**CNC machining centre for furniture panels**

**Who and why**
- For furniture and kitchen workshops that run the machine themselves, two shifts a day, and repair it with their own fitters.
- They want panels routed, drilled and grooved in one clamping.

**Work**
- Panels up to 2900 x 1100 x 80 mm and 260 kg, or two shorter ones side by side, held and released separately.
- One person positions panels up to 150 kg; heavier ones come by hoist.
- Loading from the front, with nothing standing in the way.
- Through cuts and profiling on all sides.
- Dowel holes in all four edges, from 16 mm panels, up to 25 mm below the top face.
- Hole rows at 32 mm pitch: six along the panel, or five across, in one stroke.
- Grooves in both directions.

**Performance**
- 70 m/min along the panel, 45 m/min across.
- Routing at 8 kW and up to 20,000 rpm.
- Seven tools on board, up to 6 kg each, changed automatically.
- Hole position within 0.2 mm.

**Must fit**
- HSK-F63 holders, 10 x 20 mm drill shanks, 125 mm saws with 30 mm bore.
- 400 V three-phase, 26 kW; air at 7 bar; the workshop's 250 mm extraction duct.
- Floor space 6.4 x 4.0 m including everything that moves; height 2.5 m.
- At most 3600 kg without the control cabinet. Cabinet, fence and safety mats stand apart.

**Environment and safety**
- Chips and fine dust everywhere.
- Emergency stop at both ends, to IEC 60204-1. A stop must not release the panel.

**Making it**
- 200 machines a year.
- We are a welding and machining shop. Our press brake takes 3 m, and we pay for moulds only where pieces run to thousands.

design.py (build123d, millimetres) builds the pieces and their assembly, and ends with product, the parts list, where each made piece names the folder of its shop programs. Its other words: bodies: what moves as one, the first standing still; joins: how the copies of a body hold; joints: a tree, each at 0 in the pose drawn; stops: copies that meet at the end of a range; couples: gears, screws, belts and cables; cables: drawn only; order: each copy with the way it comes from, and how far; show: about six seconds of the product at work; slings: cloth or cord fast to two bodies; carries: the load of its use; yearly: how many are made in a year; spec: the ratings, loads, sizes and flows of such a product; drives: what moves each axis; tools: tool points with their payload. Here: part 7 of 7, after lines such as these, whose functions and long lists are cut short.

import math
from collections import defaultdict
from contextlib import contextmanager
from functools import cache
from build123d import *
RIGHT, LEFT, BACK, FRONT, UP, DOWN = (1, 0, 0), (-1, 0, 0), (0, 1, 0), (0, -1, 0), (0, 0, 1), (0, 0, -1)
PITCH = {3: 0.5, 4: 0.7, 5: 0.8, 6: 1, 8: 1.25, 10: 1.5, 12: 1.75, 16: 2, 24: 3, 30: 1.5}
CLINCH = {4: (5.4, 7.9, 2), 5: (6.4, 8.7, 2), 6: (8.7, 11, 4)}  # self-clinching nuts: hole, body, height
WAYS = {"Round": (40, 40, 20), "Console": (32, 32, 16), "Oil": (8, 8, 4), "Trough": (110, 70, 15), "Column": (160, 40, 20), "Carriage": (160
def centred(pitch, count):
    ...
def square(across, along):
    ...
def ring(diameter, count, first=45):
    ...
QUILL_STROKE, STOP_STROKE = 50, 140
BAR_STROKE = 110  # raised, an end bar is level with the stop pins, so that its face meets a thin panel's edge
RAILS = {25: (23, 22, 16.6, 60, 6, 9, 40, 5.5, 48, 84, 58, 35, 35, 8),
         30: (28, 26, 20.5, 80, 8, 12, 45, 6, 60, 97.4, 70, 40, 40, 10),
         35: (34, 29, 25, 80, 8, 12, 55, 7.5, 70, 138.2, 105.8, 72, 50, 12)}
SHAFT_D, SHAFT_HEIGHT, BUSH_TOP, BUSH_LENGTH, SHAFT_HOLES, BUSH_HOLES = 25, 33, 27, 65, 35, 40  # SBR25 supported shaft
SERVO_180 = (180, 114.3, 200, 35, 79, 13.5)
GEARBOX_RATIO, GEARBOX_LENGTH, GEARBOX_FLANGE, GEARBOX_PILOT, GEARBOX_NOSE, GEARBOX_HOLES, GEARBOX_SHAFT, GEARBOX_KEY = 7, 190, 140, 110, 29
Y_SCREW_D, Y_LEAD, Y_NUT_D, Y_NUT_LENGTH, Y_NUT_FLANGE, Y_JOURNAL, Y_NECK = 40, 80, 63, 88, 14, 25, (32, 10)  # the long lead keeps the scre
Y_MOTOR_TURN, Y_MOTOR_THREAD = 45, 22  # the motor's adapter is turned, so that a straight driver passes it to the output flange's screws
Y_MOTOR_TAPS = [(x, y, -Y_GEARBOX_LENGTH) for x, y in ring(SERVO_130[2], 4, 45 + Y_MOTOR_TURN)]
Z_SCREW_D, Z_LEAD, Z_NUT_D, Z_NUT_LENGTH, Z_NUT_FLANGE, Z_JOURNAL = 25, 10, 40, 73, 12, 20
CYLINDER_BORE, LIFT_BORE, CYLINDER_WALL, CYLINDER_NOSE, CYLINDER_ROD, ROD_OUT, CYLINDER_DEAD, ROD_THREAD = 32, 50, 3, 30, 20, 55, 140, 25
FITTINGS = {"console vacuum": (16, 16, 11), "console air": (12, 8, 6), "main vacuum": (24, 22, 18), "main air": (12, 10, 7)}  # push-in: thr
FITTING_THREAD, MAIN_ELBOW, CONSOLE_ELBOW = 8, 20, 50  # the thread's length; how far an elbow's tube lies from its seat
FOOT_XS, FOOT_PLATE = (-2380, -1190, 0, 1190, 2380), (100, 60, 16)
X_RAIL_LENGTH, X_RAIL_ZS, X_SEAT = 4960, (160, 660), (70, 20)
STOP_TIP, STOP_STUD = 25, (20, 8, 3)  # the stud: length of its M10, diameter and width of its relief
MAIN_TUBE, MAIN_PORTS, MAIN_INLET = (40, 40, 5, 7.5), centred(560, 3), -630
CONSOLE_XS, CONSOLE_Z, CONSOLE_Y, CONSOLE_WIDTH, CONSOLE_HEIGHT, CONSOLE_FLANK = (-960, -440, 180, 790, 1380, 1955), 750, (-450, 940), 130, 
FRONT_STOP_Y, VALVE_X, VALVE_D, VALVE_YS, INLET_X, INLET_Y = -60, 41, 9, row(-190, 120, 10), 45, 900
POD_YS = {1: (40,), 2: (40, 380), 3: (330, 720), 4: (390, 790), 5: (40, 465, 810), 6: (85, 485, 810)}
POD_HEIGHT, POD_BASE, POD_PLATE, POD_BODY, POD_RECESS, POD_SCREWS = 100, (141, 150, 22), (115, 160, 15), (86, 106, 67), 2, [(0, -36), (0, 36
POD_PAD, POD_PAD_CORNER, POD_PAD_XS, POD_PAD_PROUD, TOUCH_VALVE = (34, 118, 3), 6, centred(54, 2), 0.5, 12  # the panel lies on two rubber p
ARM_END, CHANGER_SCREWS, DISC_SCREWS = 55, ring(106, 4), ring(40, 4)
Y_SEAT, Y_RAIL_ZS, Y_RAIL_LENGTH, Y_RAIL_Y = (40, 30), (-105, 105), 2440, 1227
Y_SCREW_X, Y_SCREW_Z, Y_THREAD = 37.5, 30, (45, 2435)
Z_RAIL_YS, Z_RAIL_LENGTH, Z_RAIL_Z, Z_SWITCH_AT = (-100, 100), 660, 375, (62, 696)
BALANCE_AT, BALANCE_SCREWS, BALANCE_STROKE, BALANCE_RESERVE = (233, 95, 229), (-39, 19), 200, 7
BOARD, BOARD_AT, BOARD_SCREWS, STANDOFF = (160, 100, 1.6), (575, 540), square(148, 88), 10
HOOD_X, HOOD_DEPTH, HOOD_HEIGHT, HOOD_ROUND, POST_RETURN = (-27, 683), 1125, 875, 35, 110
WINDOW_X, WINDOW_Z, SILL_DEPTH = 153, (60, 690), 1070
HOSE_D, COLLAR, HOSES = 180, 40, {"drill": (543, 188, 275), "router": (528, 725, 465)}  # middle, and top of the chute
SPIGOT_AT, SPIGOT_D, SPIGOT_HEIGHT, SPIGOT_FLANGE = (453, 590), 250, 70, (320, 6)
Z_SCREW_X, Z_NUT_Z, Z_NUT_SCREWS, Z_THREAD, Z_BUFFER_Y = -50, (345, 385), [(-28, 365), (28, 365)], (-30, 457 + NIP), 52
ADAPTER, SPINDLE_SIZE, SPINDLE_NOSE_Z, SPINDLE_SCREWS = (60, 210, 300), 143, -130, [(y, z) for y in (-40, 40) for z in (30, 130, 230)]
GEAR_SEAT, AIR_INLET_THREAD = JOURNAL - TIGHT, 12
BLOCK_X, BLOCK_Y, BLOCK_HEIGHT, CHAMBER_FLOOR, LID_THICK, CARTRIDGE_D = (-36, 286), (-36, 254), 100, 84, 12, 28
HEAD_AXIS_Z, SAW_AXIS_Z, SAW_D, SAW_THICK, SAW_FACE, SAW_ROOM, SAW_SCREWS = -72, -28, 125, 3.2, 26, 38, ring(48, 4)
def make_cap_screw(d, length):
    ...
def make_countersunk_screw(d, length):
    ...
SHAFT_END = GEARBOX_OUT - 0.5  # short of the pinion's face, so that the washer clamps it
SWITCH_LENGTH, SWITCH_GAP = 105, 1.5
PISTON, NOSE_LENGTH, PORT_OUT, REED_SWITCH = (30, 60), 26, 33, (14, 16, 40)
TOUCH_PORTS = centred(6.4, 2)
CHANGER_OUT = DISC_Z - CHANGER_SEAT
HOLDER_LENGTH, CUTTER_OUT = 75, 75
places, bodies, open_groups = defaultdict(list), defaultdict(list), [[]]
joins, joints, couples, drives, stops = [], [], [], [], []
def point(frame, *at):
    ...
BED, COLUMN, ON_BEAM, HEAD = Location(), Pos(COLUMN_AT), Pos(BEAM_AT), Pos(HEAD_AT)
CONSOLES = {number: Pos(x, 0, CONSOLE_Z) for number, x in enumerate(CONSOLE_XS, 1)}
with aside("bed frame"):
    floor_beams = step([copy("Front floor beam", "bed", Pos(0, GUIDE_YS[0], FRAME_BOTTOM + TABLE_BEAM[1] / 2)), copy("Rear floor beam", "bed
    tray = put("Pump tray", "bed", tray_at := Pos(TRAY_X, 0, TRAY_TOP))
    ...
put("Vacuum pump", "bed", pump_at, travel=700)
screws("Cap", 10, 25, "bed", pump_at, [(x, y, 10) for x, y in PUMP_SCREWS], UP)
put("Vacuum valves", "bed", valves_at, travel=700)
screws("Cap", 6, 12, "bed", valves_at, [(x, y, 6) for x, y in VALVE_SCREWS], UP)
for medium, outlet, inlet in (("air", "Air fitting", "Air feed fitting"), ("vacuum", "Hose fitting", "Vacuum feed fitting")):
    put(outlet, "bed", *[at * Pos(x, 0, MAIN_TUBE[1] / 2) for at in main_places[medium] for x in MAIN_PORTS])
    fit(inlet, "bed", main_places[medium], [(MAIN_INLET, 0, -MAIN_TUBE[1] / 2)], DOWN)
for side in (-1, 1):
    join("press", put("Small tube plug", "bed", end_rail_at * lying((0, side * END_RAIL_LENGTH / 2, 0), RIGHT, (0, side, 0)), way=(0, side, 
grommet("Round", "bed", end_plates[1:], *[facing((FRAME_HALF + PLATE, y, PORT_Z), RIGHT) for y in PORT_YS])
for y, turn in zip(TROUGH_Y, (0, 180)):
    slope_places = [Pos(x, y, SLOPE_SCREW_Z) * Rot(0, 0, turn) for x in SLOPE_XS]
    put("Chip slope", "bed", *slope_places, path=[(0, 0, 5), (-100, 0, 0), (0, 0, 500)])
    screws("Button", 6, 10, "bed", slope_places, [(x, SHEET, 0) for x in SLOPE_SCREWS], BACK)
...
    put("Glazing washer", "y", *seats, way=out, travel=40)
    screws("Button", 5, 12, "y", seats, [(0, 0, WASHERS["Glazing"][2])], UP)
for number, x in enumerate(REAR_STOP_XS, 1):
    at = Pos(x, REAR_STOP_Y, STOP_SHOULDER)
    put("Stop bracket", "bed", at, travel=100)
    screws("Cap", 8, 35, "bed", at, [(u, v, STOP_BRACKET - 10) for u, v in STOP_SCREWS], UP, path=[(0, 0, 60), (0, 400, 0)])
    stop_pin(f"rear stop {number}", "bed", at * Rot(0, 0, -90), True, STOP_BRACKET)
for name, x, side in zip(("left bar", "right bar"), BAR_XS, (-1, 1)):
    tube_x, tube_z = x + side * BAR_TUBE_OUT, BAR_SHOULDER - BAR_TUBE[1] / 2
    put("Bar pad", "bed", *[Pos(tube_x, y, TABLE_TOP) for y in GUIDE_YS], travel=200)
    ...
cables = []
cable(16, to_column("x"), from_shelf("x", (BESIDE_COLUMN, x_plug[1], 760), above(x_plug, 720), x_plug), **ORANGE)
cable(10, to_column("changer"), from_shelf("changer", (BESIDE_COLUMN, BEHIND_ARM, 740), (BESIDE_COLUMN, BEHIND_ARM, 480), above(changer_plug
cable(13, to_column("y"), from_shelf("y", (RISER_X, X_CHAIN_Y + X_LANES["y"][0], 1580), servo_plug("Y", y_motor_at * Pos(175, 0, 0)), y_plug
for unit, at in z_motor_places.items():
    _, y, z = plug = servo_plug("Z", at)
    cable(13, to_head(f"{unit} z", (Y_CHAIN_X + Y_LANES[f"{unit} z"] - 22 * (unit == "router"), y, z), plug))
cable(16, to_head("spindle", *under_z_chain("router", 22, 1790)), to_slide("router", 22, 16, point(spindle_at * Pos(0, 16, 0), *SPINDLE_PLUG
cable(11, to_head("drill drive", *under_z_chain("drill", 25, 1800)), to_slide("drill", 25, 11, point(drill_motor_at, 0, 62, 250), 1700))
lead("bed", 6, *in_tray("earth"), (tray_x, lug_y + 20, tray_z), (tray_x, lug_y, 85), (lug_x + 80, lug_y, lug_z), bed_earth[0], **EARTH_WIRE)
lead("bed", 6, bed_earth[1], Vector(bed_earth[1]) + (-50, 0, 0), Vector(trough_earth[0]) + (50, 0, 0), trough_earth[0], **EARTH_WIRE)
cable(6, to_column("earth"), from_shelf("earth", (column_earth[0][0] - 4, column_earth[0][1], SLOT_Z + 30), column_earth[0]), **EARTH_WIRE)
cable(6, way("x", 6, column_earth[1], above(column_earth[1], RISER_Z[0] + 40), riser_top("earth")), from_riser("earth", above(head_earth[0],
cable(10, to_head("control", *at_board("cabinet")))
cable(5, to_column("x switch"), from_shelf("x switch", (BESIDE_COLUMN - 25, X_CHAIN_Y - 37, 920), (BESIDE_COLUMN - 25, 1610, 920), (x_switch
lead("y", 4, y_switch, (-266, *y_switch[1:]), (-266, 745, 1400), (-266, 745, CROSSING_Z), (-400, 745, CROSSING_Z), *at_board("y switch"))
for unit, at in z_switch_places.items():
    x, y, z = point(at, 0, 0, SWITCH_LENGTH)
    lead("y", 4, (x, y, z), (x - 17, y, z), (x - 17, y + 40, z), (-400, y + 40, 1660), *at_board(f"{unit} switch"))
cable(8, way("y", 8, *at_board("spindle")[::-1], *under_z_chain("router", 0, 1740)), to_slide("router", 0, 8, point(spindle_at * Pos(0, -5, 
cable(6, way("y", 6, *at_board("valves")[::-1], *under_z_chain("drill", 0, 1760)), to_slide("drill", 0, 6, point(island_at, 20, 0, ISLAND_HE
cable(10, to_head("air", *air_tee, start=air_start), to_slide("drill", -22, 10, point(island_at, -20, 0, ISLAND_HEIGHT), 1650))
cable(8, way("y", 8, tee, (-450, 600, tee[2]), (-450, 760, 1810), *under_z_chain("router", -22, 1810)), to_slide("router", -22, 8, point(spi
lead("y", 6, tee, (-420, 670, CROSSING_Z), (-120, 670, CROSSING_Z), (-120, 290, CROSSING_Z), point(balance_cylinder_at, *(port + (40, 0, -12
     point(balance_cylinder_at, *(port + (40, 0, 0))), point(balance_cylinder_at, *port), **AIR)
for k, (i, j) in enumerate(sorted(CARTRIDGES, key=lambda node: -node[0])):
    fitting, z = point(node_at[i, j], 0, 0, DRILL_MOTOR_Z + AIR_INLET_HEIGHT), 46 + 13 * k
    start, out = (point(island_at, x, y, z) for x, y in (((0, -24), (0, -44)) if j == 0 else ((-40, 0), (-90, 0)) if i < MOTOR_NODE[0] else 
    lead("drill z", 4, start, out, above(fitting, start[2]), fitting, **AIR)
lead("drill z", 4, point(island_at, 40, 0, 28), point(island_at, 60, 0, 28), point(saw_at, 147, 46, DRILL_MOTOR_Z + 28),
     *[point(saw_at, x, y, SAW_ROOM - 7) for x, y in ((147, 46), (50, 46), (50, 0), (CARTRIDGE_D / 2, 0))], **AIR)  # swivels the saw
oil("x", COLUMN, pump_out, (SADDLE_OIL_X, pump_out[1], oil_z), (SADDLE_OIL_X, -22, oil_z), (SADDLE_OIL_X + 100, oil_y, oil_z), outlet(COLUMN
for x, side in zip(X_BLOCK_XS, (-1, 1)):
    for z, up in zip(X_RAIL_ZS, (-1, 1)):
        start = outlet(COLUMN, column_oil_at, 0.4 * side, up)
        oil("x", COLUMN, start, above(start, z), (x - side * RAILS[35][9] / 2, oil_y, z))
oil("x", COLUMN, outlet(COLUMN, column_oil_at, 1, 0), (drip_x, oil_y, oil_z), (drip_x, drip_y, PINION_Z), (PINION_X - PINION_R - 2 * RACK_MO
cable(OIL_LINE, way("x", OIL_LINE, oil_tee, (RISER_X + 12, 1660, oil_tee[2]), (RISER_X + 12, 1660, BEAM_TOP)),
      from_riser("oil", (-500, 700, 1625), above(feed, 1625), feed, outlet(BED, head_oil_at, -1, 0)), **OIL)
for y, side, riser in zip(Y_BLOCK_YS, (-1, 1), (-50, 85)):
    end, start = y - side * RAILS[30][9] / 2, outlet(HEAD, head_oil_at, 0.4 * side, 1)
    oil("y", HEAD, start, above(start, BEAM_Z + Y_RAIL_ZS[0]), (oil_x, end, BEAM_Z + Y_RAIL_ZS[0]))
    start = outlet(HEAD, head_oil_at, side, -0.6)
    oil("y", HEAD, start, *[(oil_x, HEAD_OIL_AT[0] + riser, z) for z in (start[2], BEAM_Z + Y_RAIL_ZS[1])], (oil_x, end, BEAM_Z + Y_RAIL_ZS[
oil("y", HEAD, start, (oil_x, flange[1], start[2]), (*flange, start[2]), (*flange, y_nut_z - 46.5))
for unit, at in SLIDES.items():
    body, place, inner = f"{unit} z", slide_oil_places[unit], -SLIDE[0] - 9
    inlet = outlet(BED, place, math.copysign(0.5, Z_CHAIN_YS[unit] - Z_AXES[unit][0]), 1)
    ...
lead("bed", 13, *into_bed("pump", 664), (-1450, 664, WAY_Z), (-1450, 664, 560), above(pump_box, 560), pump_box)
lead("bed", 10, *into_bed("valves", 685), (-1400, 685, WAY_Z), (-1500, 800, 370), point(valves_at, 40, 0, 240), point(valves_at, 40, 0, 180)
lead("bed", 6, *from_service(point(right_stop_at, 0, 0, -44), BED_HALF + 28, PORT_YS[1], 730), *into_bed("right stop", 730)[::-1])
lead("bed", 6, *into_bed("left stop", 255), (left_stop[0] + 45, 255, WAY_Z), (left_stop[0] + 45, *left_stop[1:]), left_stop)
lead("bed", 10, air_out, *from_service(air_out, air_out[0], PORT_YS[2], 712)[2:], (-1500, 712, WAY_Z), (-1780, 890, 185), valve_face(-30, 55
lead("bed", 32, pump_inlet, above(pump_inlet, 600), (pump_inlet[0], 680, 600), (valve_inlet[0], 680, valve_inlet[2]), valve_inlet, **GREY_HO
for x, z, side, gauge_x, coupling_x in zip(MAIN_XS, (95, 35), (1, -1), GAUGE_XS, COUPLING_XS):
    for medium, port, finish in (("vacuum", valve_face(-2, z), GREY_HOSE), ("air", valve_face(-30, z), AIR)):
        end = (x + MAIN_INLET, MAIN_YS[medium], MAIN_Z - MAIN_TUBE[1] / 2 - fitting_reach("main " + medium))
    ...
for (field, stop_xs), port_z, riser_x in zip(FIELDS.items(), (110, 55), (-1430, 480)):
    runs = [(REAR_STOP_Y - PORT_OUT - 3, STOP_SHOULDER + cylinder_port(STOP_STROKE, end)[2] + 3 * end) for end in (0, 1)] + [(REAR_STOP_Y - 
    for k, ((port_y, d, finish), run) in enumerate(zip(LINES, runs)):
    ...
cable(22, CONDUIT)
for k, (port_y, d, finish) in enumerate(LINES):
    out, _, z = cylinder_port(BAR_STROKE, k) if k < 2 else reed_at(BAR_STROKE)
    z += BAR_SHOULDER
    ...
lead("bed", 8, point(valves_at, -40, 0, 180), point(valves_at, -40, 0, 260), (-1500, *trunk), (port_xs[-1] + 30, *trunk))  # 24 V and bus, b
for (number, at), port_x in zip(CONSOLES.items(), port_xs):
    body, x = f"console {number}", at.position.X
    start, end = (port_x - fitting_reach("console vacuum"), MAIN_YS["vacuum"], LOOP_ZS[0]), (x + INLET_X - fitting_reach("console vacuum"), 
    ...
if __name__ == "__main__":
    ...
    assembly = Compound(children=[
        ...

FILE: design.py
        *[at * make_cap_screw(6, 12) for at in places["Cap screw M6x12"]],  # Cap screw M6x12
        *[at * make_cap_screw(6, 14) for at in places["Cap screw M6x14"]],  # Cap screw M6x14
        *[at * make_cap_screw(6, 16) for at in places["Cap screw M6x16"]],  # Cap screw M6x16
        *[at * make_cap_screw(6, 20) for at in places["Cap screw M6x20"]],  # Cap screw M6x20
        *[at * make_cap_screw(6, 22) for at in places["Cap screw M6x22"]],  # Cap screw M6x22
        *[at * make_cap_screw(6, 25) for at in places["Cap screw M6x25"]],  # Cap screw M6x25
        *[at * make_cap_screw(6, 30) for at in places["Cap screw M6x30"]],  # Cap screw M6x30
        *[at * make_cap_screw(6, 40) for at in places["Cap screw M6x40"]],  # Cap screw M6x40
        *[at * make_cap_screw(6, 55) for at in places["Cap screw M6x55"]],  # Cap screw M6x55
        *[at * make_cap_screw(6, 90) for at in places["Cap screw M6x90"]],  # Cap screw M6x90
        *[at * make_cap_screw(8, 20) for at in places["Cap screw M8x20"]],  # Cap screw M8x20
        *[at * make_cap_screw(8, 25) for at in places["Cap screw M8x25"]],  # Cap screw M8x25
        *[at * make_cap_screw(8, 30) for at in places["Cap screw M8x30"]],  # Cap screw M8x30
        *[at * make_cap_screw(8, 35) for at in places["Cap screw M8x35"]],  # Cap screw M8x35
        *[at * make_cap_screw(8, 40) for at in places["Cap screw M8x40"]],  # Cap screw M8x40
        *[at * make_cap_screw(8, 45) for at in places["Cap screw M8x45"]],  # Cap screw M8x45
        *[at * make_cap_screw(8, 60) for at in places["Cap screw M8x60"]],  # Cap screw M8x60
        *[at * make_cap_screw(8, 80) for at in places["Cap screw M8x80"]],  # Cap screw M8x80

        *[at * make_cap_screw(10, 25) for at in places["Cap screw M10x25"]],  # Cap screw M10x25
        *[at * make_cap_screw(10, 30) for at in places["Cap screw M10x30"]],  # Cap screw M10x30
        *[at * make_cap_screw(10, 35) for at in places["Cap screw M10x35"]],  # Cap screw M10x35
        *[at * make_cap_screw(10, 40) for at in places["Cap screw M10x40"]],  # Cap screw M10x40
        *[at * make_cap_screw(10, 45) for at in places["Cap screw M10x45"]],  # Cap screw M10x45
        *[at * make_cap_screw(12, 30) for at in places["Cap screw M12x30"]],  # Cap screw M12x30
        *[at * make_countersunk_screw(5, 10) for at in places["Countersunk screw M5x10"]],  # Countersunk screw M5x10
        *[at * make_countersunk_screw(6, 20) for at in places["Countersunk screw M6x20"]],  # Countersunk screw M6x20
    ])


def made(material, finish, *names, **more):
    return {name: {"folder": name.lower().replace(" ", "_"), "material": material, "finish": finish, **more} for name in names}


def bought(title, material, finish, grams, *threads, **more):
    return {"bought": title, "material": material, "finish": finish, "grams": grams, **({"threads": list(threads)} if threads else {}), **more}


def thread(male, d, start, end, pitch=None):
    return {"male": male, "d": d, "pitch": pitch or PITCH[d], "from": start, "to": end}


def tapped(d, depth, points, way=DOWN):
    return [thread(False, d, at, tuple(u + depth * v for u, v in zip(at, way))) for at in points]


def on_axis(male, d, start, end, pitch=None):
    return thread(male, d, (0, 0, start), (0, 0, end), pitch)


def rail_set(axis, size, length, rail_grams, block_grams):
    title, (d, _, high, *_, along, beside, deep) = f"profile rail and carriage {size}, {length} long", RAILS[size][4:]
    return {f"{axis} rail": bought(title, "bearing steel", "ground steel", rail_grams),
            f"{axis} block": bought(title, "bearing steel", "ground steel", block_grams, *tapped(d, deep, [(x, y, high) for x, y in square(along, beside)]))}


def bearing_set(name, title, outer_grams, inner_grams):
    return {name + " outer ring": bought(title, "bearing steel", "ground steel", outer_grams), name + " inner ring": bought(title, "bearing steel", "ground steel", inner_grams)}


def cylinder_set(barrel, rod, stroke, barrel_grams, rod_grams, switch=None, bore=CYLINDER_BORE, newtons=480):
    title = f"air cylinder {bore} x {stroke}, rod 20, magnetic piston, {newtons} N at 6 bar" + (", with a 24 V reed switch on its band clip" if switch else "")
    return {barrel: bought(title, "aluminium", "satin aluminium", barrel_grams, on_axis(True, CYLINDER_NOSE, 0, NOSE_LENGTH)),
            rod: bought(title, "stainless steel", "bright steel", rod_grams, on_axis(False, 10, ROD_OUT, ROD_OUT - ROD_THREAD)),
            **({switch: bought(title, "PA6", BLACK, 14)} if switch else {})}


def fitting(kind, shape, grams):
    d, tube, _ = FITTINGS[kind]
    return bought(f"{shape} M{d} x 1, tube {tube}", "brass", "nickel", grams, on_axis(True, d, 0, -FITTING_THREAD, 1))


def parts_of(title, finish="bright steel", **grams):
    return {name.replace("_", " "): bought(title, "steel", finish, mass) for name, mass in grams.items()}


GREY, WHITE, BLACK = "#dfe2e8 paint", "#f4f5f7 paint", "black plastic"
STEEL, SHEET_STEEL, ALUMINIUM = "mild steel S235", "steel DC01", "aluminium 6061-T6"
X_SERVO, Y_SERVO = "AC servo motor 400 V 4.4 kW, 28.4 N m, flange 180, absolute encoder", "AC servo motor 400 V 1.8 kW, 11.5 N m, flange 130, absolute encoder"
Z_SERVO = Y_SERVO + ", 24 V spring brake"
GEARBOX, CHANGER_DRIVE = "planetary gearbox 140 with clamp hub, ratio 7, 300 N m rated and 480 peak, shaft 40 in taper roller bearings for 14 kN", "servo with planetary gearbox 400 V 0.4 kW, ratio 35, flange output, 40 N m"
Y_GEARBOX = "planetary gearbox 115 with clamp hub and flanges 130, ratio 3, 115 N m rated and 184 peak, shaft 25"
Y_SCREW, Z_SCREW = "ball screw with flanged nut 63 to DIN 69051, 40 x 80, four starts, thread 2370 long, 36 kN", "ball screw and nut 25 x 10, thread 487 long, 29 kN"
SPINDLE, DRILL_MOTOR = "router spindle motor 400 V 9 kW, 24000 rpm, HSK-F63, with fan, drawbar clamp, 24 V release valve and tool switches", "drill drive motor 400 V 2.2 kW, 7500 rpm"
SAW_UNIT = "swivel saw unit with bevel gearbox and air cylinder, stroke 50, that locks when out, and at 0 and 90 deg"
GAUGE, HANDLE = "panel vacuum gauge 80, -1 to 0 bar, with front ring", "bow handle 92 with push-button air valve"
STANDARDS = {"Cap": "ISO4762", "Button": "ISO7380", "Countersunk": "ISO10642"}

pieces = {
    **made(STEEL, GREY, "Front floor beam", "Rear floor beam", "Front beam", "Middle beam", "Rear beam", "Bulkhead", "Bed end plate", "Rear web", "Guide seat", "X rail seat", "Rack seat",
           "Buffer post", "Limit cam", "Pump tray", "Supply main", "Vacuum main", "Main cap", "Trough arm", "End rail post", "End rail", "Bar tube", "Bar pad", "Bar plate"),
    **made(STEEL, GREY, "Foot plate", threads=[on_axis(False, 16, 0, FOOT_PLATE[2])]),
    **made(SHEET_STEEL, GREY, "Front skin", "Skin ledge", "Skin return", "Deck cover", "Rail guard", "Chain trough", "Service box", "Service lid", "Motor box", "Motor box top",
           "Motor box floor", "Motor box hatch", "Cable riser", "Changer lid", "Changer rib", "Changer skirt", "Cable tray", "Terminal end wall", "Terminal entry wall", "Terminal lid",
           "Stop button panel"),
    **made(SHEET_STEEL, "black paint", "Chain guide"),
    **made(SHEET_STEEL, "#b4bec9 paint", "Chip slope"),
    **made(STEEL, WHITE, "Saddle", "Left column side", "Right column side", "Column front", "Column back", "Column cap", "Chain shelf", "Beam", "Y rail seat", "Beam nose", "Y motor plate",
           "Saddle gusset", "Saddle shoulder", "Pinion guard", "Jack block", "Changer arm", "Changer post", "Changer flange"),
    **made(SHEET_STEEL, WHITE, "Hood sill", "Hood floor", "Hood rear wall", "Glazing post", "Hood front", "Hood roof", "Spigot", "Spigot flange", "Hose collar", "Plenum", "Plenum end", "Drill chute",
           "Drill chute back", "Drill chute lid", "Chute skirt", "Router chute side", "Router chute left", "Router chute right", "Router chute lid"),
    **made(STEEL, "zinc steel", "Console foot", "Right lift bracket", "Left lift bracket", "Chain arm", "Fork clamp", "End clamp strip", "Side clamp strip", "Curtain packer"),
    **made(SHEET_STEEL, "zinc steel", "Y floating shim", "Y fixed shim"),
    **made(STEEL, "blackened steel", "Y bearing cover", "Z bearing cover"),
    **made("free-cutting steel 11SMnPb30", "zinc steel", "Stop sleeve", "Guide bush"),
    **made("steel C45", "blackened steel", "Y floating housing", "Y fixed housing", "Y spacer", "Z spacer", "Idler shaft"),
    **made("case-hardening steel 16MnCr5", "ground steel", "Drill gear"),
    **made(ALUMINIUM, "anodised aluminium", "Stop bracket", "Console plate", "Console cap", "Lift shoe", "Pod base", "Y nut bracket", "Tool disc", "Carriage plate", "Buffer lug",
           "Gearbox mount", "Upper carriage rib", "Lower carriage rib", "Chain block", "Z slide", "Z nut bracket", "Z top plate", "Spindle adapter", "Drill bracket", "Balance bracket", "Drill housing", "Drill lid"),
    **made("phenolic laminate", "#a9a89e plastic", "Pod plate"),
    **made("rubber NBR", "#a09f96 rubber", "Pod pad"),
    **made(ALUMINIUM, "#3a3d3f anodised aluminium", "End bar"),
    **made("aluminium 6063-T6", "anodised aluminium", "Console"),
    **made(ALUMINIUM, WHITE, "Guide washer"),
    **made("acetal (POM)", "white plastic", "Stop tip", threads=[on_axis(True, 10, -STOP_STUD[2], -STOP_STUD[2] - STOP_STUD[0])]),
    **made("acetal (POM)", BLACK, "Tool fork"),
    **made("spring steel", "blackened steel", "Fork spring", flexible=True),
    **made("phenolic laminate", BLACK, "Lifting rail"),
    **made("PA6-GF30", BLACK, "Pod body"),
    **made("foam", "grey foam", "Pod gasket", "Terminal gasket"),
    **made("rubber NBR", "black rubber", "Console gasket"),
    **made("PC", "#3040c0 clear", "Glazing"),
    **made("silicone", "#bdb8aa plastic", "End curtain", "Side curtain"),
    **made("FR4", "green", "Head board"),
    **{name: {"bought": f"{STANDARDS[name.split()[0]]} {name.split()[-1]}"} for name in places if name.split()[0] in STANDARDS},
    "Foot nut": {"bought": "ISO4032 M16"},
    "Gauge nut": {"bought": "ISO4032 M4"},
    "Air unit nut": {"bought": "ISO4032 M5"},
    "Coupling nut": {"bought": "ISO4035 M16x1.5"},
    "Switch nut": {"bought": "ISO4035 M12x1"},
    "Motor nut": {"bought": "ISO7040 M8"},
    "Jack nut": {"bought": "ISO4032 M8"},
    "Motor washer": {"bought": "ISO7089 M8"},
    "Block washer": {"bought": "ISO7089 M8"},
    **{f"Clinch nut M{d}": {"bought": f"CLINCH M{d}"} for d in CLINCH},
    "Weld nut": bought("hexagon weld nut DIN 929 M10", "mild steel", "dark steel", 12, on_axis(False, 10, 0, 8)),
    "Nose nut": bought("cylinder nose nut M30 x 1.5", "steel", "zinc steel", 45, on_axis(False, CYLINDER_NOSE, 0, 8)),
    "Skin washer": bought("thick washer DIN 7349 M6, 17 x 3", "mild steel", "zinc steel", 4.6),
    "Glazing washer": bought("large washer ISO7093 M5, 15 x 1", "mild steel", "zinc steel", 1.2),
    "Pinion washer": bought("hardened shaft-end washer 10.5 x 50 x 4", "steel", "blackened steel", 59),
    "Mount washer": bought("thick washer DIN 7349 M10, 25 x 4", "mild steel", "zinc steel", 13),
    "Dowel pin": bought("hardened dowel pin ISO 8734 8 m6 x 24", "hardened steel", "ground steel", 9),
    "Earth washer": bought("toothed lock washer DIN 6798 A 6.4", "spring steel", "zinc steel", 0.4),
    "Earth lug": bought("bare ring terminal 10 mm2, M6", "copper, tinned", "tin", 3.6),
    "Levelling foot": bought("steel machine mount with spindle M16, plate 80, 1500 kg", "steel", "zinc steel", 330, on_axis(True, 16, 29, 98)),
    **rail_set("X", 35, X_RAIL_LENGTH, 31200, 1900), **rail_set("Y", 30, Y_RAIL_LENGTH, 10900, 880), **rail_set("Z", 25, Z_RAIL_LENGTH, 2120, 510),
    "Console guide": bought("supported hardened shaft SBR25, 3260 long", "hardened steel", "dark steel", 17000),
    "Ball bush": bought("open ball bush block SBR25UU", "aluminium", "satin aluminium", 450, *tapped(6, 12, [(x, y, BUSH_TOP) for x, y in square(BUSH_HOLES, BUSH_HOLES)])),
    "Guide clamp": bought("spring clamp for shaft 25, air released, 1200 N", "steel", "bright steel", 620, *tapped(6, 12, [(0, y, BUSH_TOP) for y in centred(BUSH_HOLES, 2)])),
    "Rack": bought("helical rack module 2, hardened and ground, 4200 long", "steel C45", "dark steel", 16800),
    "Pinion": bought("helical pinion module 2, 30 teeth, hardened and ground, bore 40", "steel", "dark steel", 330),
    "Gearbox case": bought(GEARBOX, "steel", "#1c2f9a paint", 11500, *tapped(10, 20, [(x, y, 0) for x, y in GEARBOX_HOLES]),
                           *tapped(12, 24, [(x, y, -GEARBOX_LENGTH) for x, y in ring(SERVO_180[2], 4)], UP)),
    "Gearbox output": bought(GEARBOX, "steel", "bright steel", 3400, *tapped(10, 22, [(0, 0, SHAFT_END)])), **parts_of(GEARBOX, Gearbox_input=1600),
    "X servo": bought(X_SERVO, "aluminium", "black paint", 12500), **parts_of(X_SERVO, X_servo_rotor=5000),
    "Y gearbox case": bought(Y_GEARBOX, "steel", "black paint", 5200, *tapped(8, Y_MOTOR_THREAD, Y_MOTOR_TAPS, UP)), **parts_of(Y_GEARBOX, Y_gearbox_output=1600, Y_gearbox_input=900),
    "Y servo": bought(Y_SERVO, "aluminium", "black paint", 6200), **parts_of(Y_SERVO, Y_servo_rotor=2400),
    "Z servo": bought(Z_SERVO, "aluminium", "black paint", 8000), **parts_of(Z_SERVO, Z_servo_rotor=2800),
    "Y ball screw": bought(Y_SCREW, "bearing steel", "bright steel", 21000, on_axis(True, Y_SCREW_D, Y_NECK[1], Y_THREAD[1] - Y_THREAD[0] - Y_NECK[1], Y_LEAD), on_axis(True, Y_JOURNAL, -53, -38, 1.5)),
    "Y ball nut": bought(Y_SCREW, "bearing steel", "grey steel", 1500, on_axis(False, Y_SCREW_D, -Y_NUT_FLANGE, Y_NUT_LENGTH, Y_LEAD)),
    "Z ball screw": bought(Z_SCREW, "bearing steel", "bright steel", 1900, on_axis(True, Z_SCREW_D, 0, Z_THREAD[1] - Z_THREAD[0], Z_LEAD), on_axis(True, Z_JOURNAL, -84, -69, 1)),
    "Z ball nut": bought(Z_SCREW, "bearing steel", "grey steel", 570, on_axis(False, Z_SCREW_D, -Z_NUT_FLANGE, Z_NUT_LENGTH, Z_LEAD)),
    "Y lock nut": bought("precision lock nut M25 x 1.5", "steel", "blackened steel", 55, on_axis(False, Y_JOURNAL, 0, 12, 1.5)),
    "Z lock nut": bought("precision lock nut M20 x 1", "steel", "blackened steel", 35, on_axis(False, Z_JOURNAL, 0, 10, 1)),
    **bearing_set("Y fixed bearing", "angular contact ball bearing 7205 B-2RS", 90, 45), **bearing_set("Y floating bearing", "BEARING 6205-2RS", 85, 43),
    **bearing_set("Z bearing", "angular contact ball bearing 7204 B-2RS", 75, 35), **bearing_set("Idler bearing", "double-row ball bearing 3001-2RS", 22, 10),
    "Y circlip": bought("shaft circlip DIN 471 25 x 1.2", "spring steel", "blackened steel", 2, flexible=True),
    "Y coupling": bought("bellows coupling with clamp hubs, 20 and 25, 100 N m", "aluminium", "satin aluminium", 450),
    "Z key": bought("parallel key DIN 6885 B 6 x 6 x 20", "steel C45", "bright steel", 6),
    "Screw pulley": bought("timing pulley HTD 5M, 30 teeth, 25 mm belt, bore 20, keyway", "steel", "bright steel", 340),
    "Motor pulley": bought("timing pulley HTD 5M, 30 teeth, 25 mm belt, with taper clamp bush 22 and keyway", "steel", "bright steel", 325),
    "Z belt": bought("timing belt round-tooth 5 mm, 25 wide, endless, 450 long, 90 teeth", "rubber CR", "black rubber", 45),
    "Rubber buffer": bought("rubber buffer 30 x 30 with stud M8", "rubber NR", "black rubber", 38, on_axis(True, 8, 0, -14)),  # the drives have stopped within the overrun before it
    "Limit switch": bought("inductive proximity switch M12, range 4 on all metals (factor 1), 24 V PNP", "brass", "nickel", 45, on_axis(True, 12, 1, SWITCH_LENGTH - 8, 1)),
    **cylinder_set("Stop cylinder", "Stop cylinder rod", STOP_STROKE, 480, 560, "Stop reed switch"),
    **cylinder_set("Lift cylinder", "Lift cylinder rod", STOP_STROKE, 1000, 700, "Lift reed switch", LIFT_BORE, 1180),
    **cylinder_set("Bar cylinder", "Bar cylinder rod", BAR_STROKE, 440, 490, "Bar reed switch"),
    **cylinder_set("Balance cylinder", "Balance rod", BALANCE_STROKE, 560, 700),
    "Spindle body": bought(SPINDLE, "aluminium", "dark grey paint", 23000, *tapped(8, 16, [(-SPINDLE_SIZE / 2, y, z - SPINDLE_NOSE_Z) for y, z in SPINDLE_SCREWS], RIGHT)),
    **parts_of(SPINDLE, Spindle_shaft=7000),
    "Tool holder": bought("shrink-fit tool holder HSK-F63, bore 16", "steel", "bright steel", 950),
    "Router cutter": bought("carbide-tipped router cutter 16 x 55", "steel", "dark steel", 160),
    **parts_of("drilling spindle cartridge with air cylinder, stroke 50, that locks when out, quick-clamp chuck 10", Vertical_sleeve=170, Vertical_shaft=55, Vertical_spindle=180),
    **parts_of("twin horizontal drilling head with bevel gearbox and air cylinder, stroke 50, that locks when out, quick-clamp chucks 10", Horizontal_sleeve=170, Horizontal_shaft=85, Horizontal_head=420,
               Horizontal_spindle=130),
    **parts_of(SAW_UNIT, Saw_sleeve=170, Saw_shaft=65, Saw_quill=140, Saw_head=300),
    "Saw arbor": bought(SAW_UNIT, "steel", "bright steel", 200, *tapped(5, SAW_FACE - 18, [(x, SAW_FACE, SAW_AXIS_Z + z) for x, z in SAW_SCREWS], FRONT)),
    "Saw blade": bought("carbide-tipped grooving saw 125 x 3.2, bore 30", "steel", "bright steel", 250),
    "Left drill bit": bought("carbide-tipped dowel drill 8 x 70, shank 10, left-hand", "steel", "#d9601c paint", 25),
    "Right drill bit": bought("carbide-tipped dowel drill 8 x 70, shank 10, right-hand", "steel", "black paint", 25),
    "Drill motor": bought(DRILL_MOTOR, "aluminium", "black paint", 8500), **parts_of(DRILL_MOTOR, Drill_rotor=3000),
    "Valve island": bought("valve island, 17 valves 24 V 0.6 W, fieldbus", "aluminium", "light grey paint", 2100),
    "Air inlet": bought("rotary air inlet M12 x 1, with its seal for a hollow shaft 6, push-in port for tube 4", "brass", "nickel", 22, on_axis(True, AIR_INLET_THREAD, 0, -LID_THICK, 1)),
    "Grease nipple": bought("straight cone-head grease nipple M6 x 1", "steel", "zinc steel", 3.1, on_axis(True, 6, 0, -5.5)),
    "Hose fitting": fitting("console vacuum", "push-in swivel elbow", 75), "Console elbow": fitting("console vacuum", "long push-in swivel elbow", 110),
    "Air fitting": fitting("console air", "push-in swivel elbow", 35),
    "Vacuum feed fitting": fitting("main vacuum", "push-in fitting", 95), "Air feed fitting": fitting("main air", "push-in fitting", 28),
    "Console valves": bought("valve block, 2 solenoid air valves 5/2 with spring return, 24 V 1 W, 3 inputs, fieldbus", "aluminium", "satin aluminium", 380),
    "Touch valve": bought("vacuum touch valve M12 x 1, shut until its pin is pressed", "brass", "nickel", 9, on_axis(True, TOUCH_VALVE, 0, -10, 1)),
    "Oil distributor": bought("metering oil distributor, 5 outlets for tube 4", "aluminium", "satin aluminium", 110),
    "Changer drive": bought(CHANGER_DRIVE, "aluminium", "black paint", 3600),
    "Changer output": bought(CHANGER_DRIVE, "steel", "bright steel", 900, *tapped(6, 16, [(x, y, CHANGER_OUT) for x, y in DISC_SCREWS])),
    "Vacuum pump": bought("dry vane vacuum pump 400 V 3 kW, 100 m3/h, with filter and check valve", "cast iron", "grey paint", 100000),
    "Vacuum valves": bought("valve block, 2 latching vacuum valves DN 20 and 6 air valves 24 V 8 W, with pressure switches, fieldbus", "aluminium", "satin aluminium", 4500),
    "Base connector": bought("heavy-duty modular connector size 24 B, keyed, as mains inlet 400 V 40 A", "aluminium", "grey paint", 350),
    "Air unit": bought("air filter and regulator R 1/2 with pressure switch, 10 bar", "aluminium", "white plastic", 900),
    "Stop button": bought("latching emergency stop mushroom M22, two NC contacts, 24 V 3 A", "PA6", "red plastic", 60, on_axis(True, 22, 0, -16, 1.5)),
    "Stop button nut": bought("panel nut M22 x 1.5", "PA6", BLACK, 3, on_axis(False, 22, 0, 6, 1.5)),
    "Stop button plate": bought("emergency stop backing plate 60", "PA6", "yellow plastic", 3),
    "Regulator": bought("panel pressure regulator M16 x 1.5", "PA6", BLACK, 50, on_axis(True, 16, 0, -12, 1.5)),
    "Stop selector": bought("panel selector switch M16 x 1.5, with detents, 24 V", "PA6", BLACK, 40, on_axis(True, 16, 0, -12, 1.5)),
    "Gauge case": bought(GAUGE, "steel", "black paint", 220), "Gauge dial": bought(GAUGE, "aluminium", "white paint", 15),
    "Hose coupling": bought("self-sealing bulkhead quick coupling M16 x 1.5", "brass", "brass", 130, on_axis(True, 16, 0, -14, 1.5)),
    "Small tube plug": bought("tube plug 40 x 40", "LDPE", BLACK, 10),
    "Large tube plug": bought("tube plug 60 x 60", "LDPE", BLACK, 22),
    "Arm plug": bought("tube plug 100 x 100", "LDPE", BLACK, 60),
    "Round grommet": bought("press-in cable grommet for hole 40", "rubber EPDM", "black rubber", 5),
    "Oil grommet": bought("press-in grommet for hole 8, tube 4", "rubber NBR", "black rubber", 0.5),
    "Console grommet": bought("press-in cable grommet for hole 32", "rubber EPDM", "black rubber", 3),
    **{f"{name} grommet": bought("edge grommet strip, cut for an opening {} x {}".format(*WAYS[name]), "rubber EPDM", "black rubber", 18) for name in ("Column", "Carriage", "Box")},
    "Trough grommet": bought("cable entry plate with strain relief, 6 cables, for an opening 110 x 70", "rubber EPDM", "black rubber", 70),
    "Terminal grommet": bought("cable entry plate with strain relief, 11 cables, for an opening 160 x 40", "rubber EPDM", "black rubber", 55),
    "Console handle": bought(HANDLE, "PA6", BLACK, 110), "Release button": bought(HANDLE, "PA6", "#4caf3c plastic", 3),
    "Pod valve": bought("press-in vacuum ball valve 9, opened by a magnet", "brass", "nickel", 7),
    "Pod magnet": bought("neodymium bar magnet 110 x 6 x 4", "steel", "nickel", 20),
    "Oiler": bought("hand pump for central lubrication, 0.25 l", "aluminium", "satin aluminium", 900),

    "Standoff": bought("hexagon standoff M3 x 10, male and female", "brass", "nickel", 2, on_axis(True, 3, 0, -6), on_axis(False, 3, STANDOFF, STANDOFF - 7)),
    "X chain": bought("closed energy chain 150 x 55, with end brackets and strain-relief combs", "PA6", BLACK, 3600, flexible=True),
    "Y chain": bought("closed energy chain 175 x 55, with end brackets and strain-relief combs", "PA6", BLACK, 2600, flexible=True),
    "Drill chain": bought("closed energy chain 90 x 45, 18 links, with end brackets and strain-relief combs", "PA6", BLACK, 480, flexible=True),
    "Router chain": bought("closed energy chain 90 x 45, 20 links, with end brackets and strain-relief combs", "PA6", BLACK, 530, flexible=True),
    "Drill hose": bought("spiral extraction hose 180, 455 long", "TPU", "dark grey plastic", 750),
    "Router hose": bought("spiral extraction hose 180, 265 long", "TPU", "dark grey plastic", 440),
    "Hose clip": bought("worm-drive hose clip 170 to 190", "stainless steel", "bright steel", 60),
}

product = {
    "name": "Moving-cantilever CNC machining centre with a pod-and-rail table",
    "yearly": 200,
    "pieces": pieces,
    "bodies": dict(bodies),
    "joins": joins,
    "joints": joints,
    "stops": stops,
    "couples": couples,
    "drives": drives,
    "slings": slings,
    "tools": [{"on": "Tool holder-1", "at": point(spindle_at, 0, 0, -HOLDER_LENGTH - CUTTER_OUT), "payload_kg": 6}],
    "carries": [{"on": pod_plates, "newtons": 2600}],
    # Supply, from the cabinet through the two base connectors, whose terminals lie in the trough's closed end:
    #   400 V three-phase, 40 A, behind the cabinet's main switch and fuses. The drives and inverters lie behind a contactor; the vacuum pump, and 24 V DC
    #   fused at 10 A, are taken off ahead of it. Protective earth goes to lugs on bed, trough, column and head, and in each motor's cable. Air at 7 bar comes in at the air unit.
    # Drives in the cabinet, each with safe torque off and a braking resistor, on one hybrid cable with its encoder, and on Z with the 24 V brake output:
    #   X 4.4 kW, 12 A and 28 A peak, 4 x 4 mm2; Y and both Z 1.8 kW, 5.4 A and 14 A peak, 4 x 1.5 mm2; changer 0.4 kW, 1.5 A, 4 x 0.75 mm2.
    # Inverters, with safe torque off and a braking resistor: router spindle 9 kW, 19 A, 4 x 4 mm2; drill drive 2.2 kW, 5 A, 4 x 1.5 mm2.
    # Motor starter: vacuum pump 3 kW, 6.5 A, 4 x 1.5 mm2.
    # Head board, 24 V fused at 3 A, on the control cable: inputs for the Y and both Z limit switches and the spindle's two tool switches;
    #   an output for the spindle's fan (0.4 A); supply and bus for the valve island (0.45 A), which feeds each drilling cartridge.
    # The drawbar's release valve (0.1 A) needs two channels: its own 24 V, which the cabinet's standstill monitor gives only while the spindle stands,
    #   and the board's switch to 0 V, which the control reads back. A short in either one releases no tool.
    # The bed's valve block, on 24 V and the bus, works and reads each field's vacuum, its rear stops and its end bar, and passes the bus on to the consoles.
    #   There two valves work the front stop and the lifting rail, and read their reed switches; the selector only tells the control to use that stop.
    #   No axis moves until every reed switch in its field shows its piston drawn in. The X limit switch goes straight to the cabinet.
    # The safety relay in the cabinet takes both NC contacts of the emergency stop at each end of the bed, and those of the desk, the fence's gate and
    #   the safety mats in front of both fields, which stand apart with the cabinet. Any of them makes a stop of category 1 (IEC 60204-1):
    #   the drives brake at peak force, X in 80 and Y in 33, as they do at a limit switch; after 0.3 s their torque is cut and the Z brakes close.
    #   The inverters brake the spindles in 6 s; then the contactor drops. The pump runs on and the vacuum valves stay as they are, so the panel stays clamped.
    #   If the mains fail, the drives brake on their motors' own energy, and the pump's check valve holds the vacuum.
    "cables": cables,
    "order": open_groups[0],
    "show": [
        {"move": {**stops_down, "lifter 4": STOP_STROKE, "front stop 5": STOP_STROKE}, "seconds": 0.5},
        {"move": {"x": 700, "y": -560, "changer": 45, "lifter 4": 0, "front stop 5": 0}, "seconds": 1},
        {"move": {"router z": -210, "spindle": 360}, "seconds": 0.7},
        {"move": {"x": 1000, "y": -250, "spindle": 1080}, "seconds": 0.7, "steady": True},
        {"move": {"router z": 0, "y": 300}, "seconds": 0.8},
        {"move": {"drill z": -125, "drill 1": -QUILL_STROKE, "drill 3": -QUILL_STROKE, "saw swivel": 90, "drill drive": 360}, "seconds": 0.7},
        {"move": {"drill z": 0, "drill 1": 0, "drill 3": 0, "saw swivel": 0, "x": 0, "y": 0}, "seconds": 1},
    ],
    "spec": {
        "grams": 3200000,
        "volts": 400,
        "watts": 26000,
        "flows": [
            {"of": "air", "bar": 7, "in": point(main_places["air"][0], MAIN_INLET, 0, -MAIN_TUBE[1] / 2 - 25),
             "out": point(main_places["air"][0], MAIN_PORTS[-1] - 24, 0, MAIN_TUBE[1] / 2 + MAIN_ELBOW), "bore": 5},
            {"of": "air", "bar": -0.85, "in": point(main_places["vacuum"][0], MAIN_PORTS[-1] - 32, 0, MAIN_TUBE[1] / 2 + MAIN_ELBOW),
             "out": point(main_places["vacuum"][0], MAIN_INLET, 0, -MAIN_TUBE[1] / 2 - 38), "bore": 10},
            {"of": "air", "bar": -0.85, "in": point(CONSOLES[1], TOUCH_PORTS[0], POD_YS[1][0], CONSOLE_HEIGHT + POD_HEIGHT - 4),
             "out": point(CONSOLES[1], INLET_X - 32, INLET_Y, -CONSOLE_ELBOW), "bore": 1.5},
            {"of": "air", "bar": -0.025, "in": point(HEAD, *HOSES["drill"][:2], WINDOW_Z[0] + 5), "out": point(HEAD, *SPIGOT_AT, HOOD_HEIGHT + SPIGOT_HEIGHT - 5), "bore": 125},
        ],
    },
}
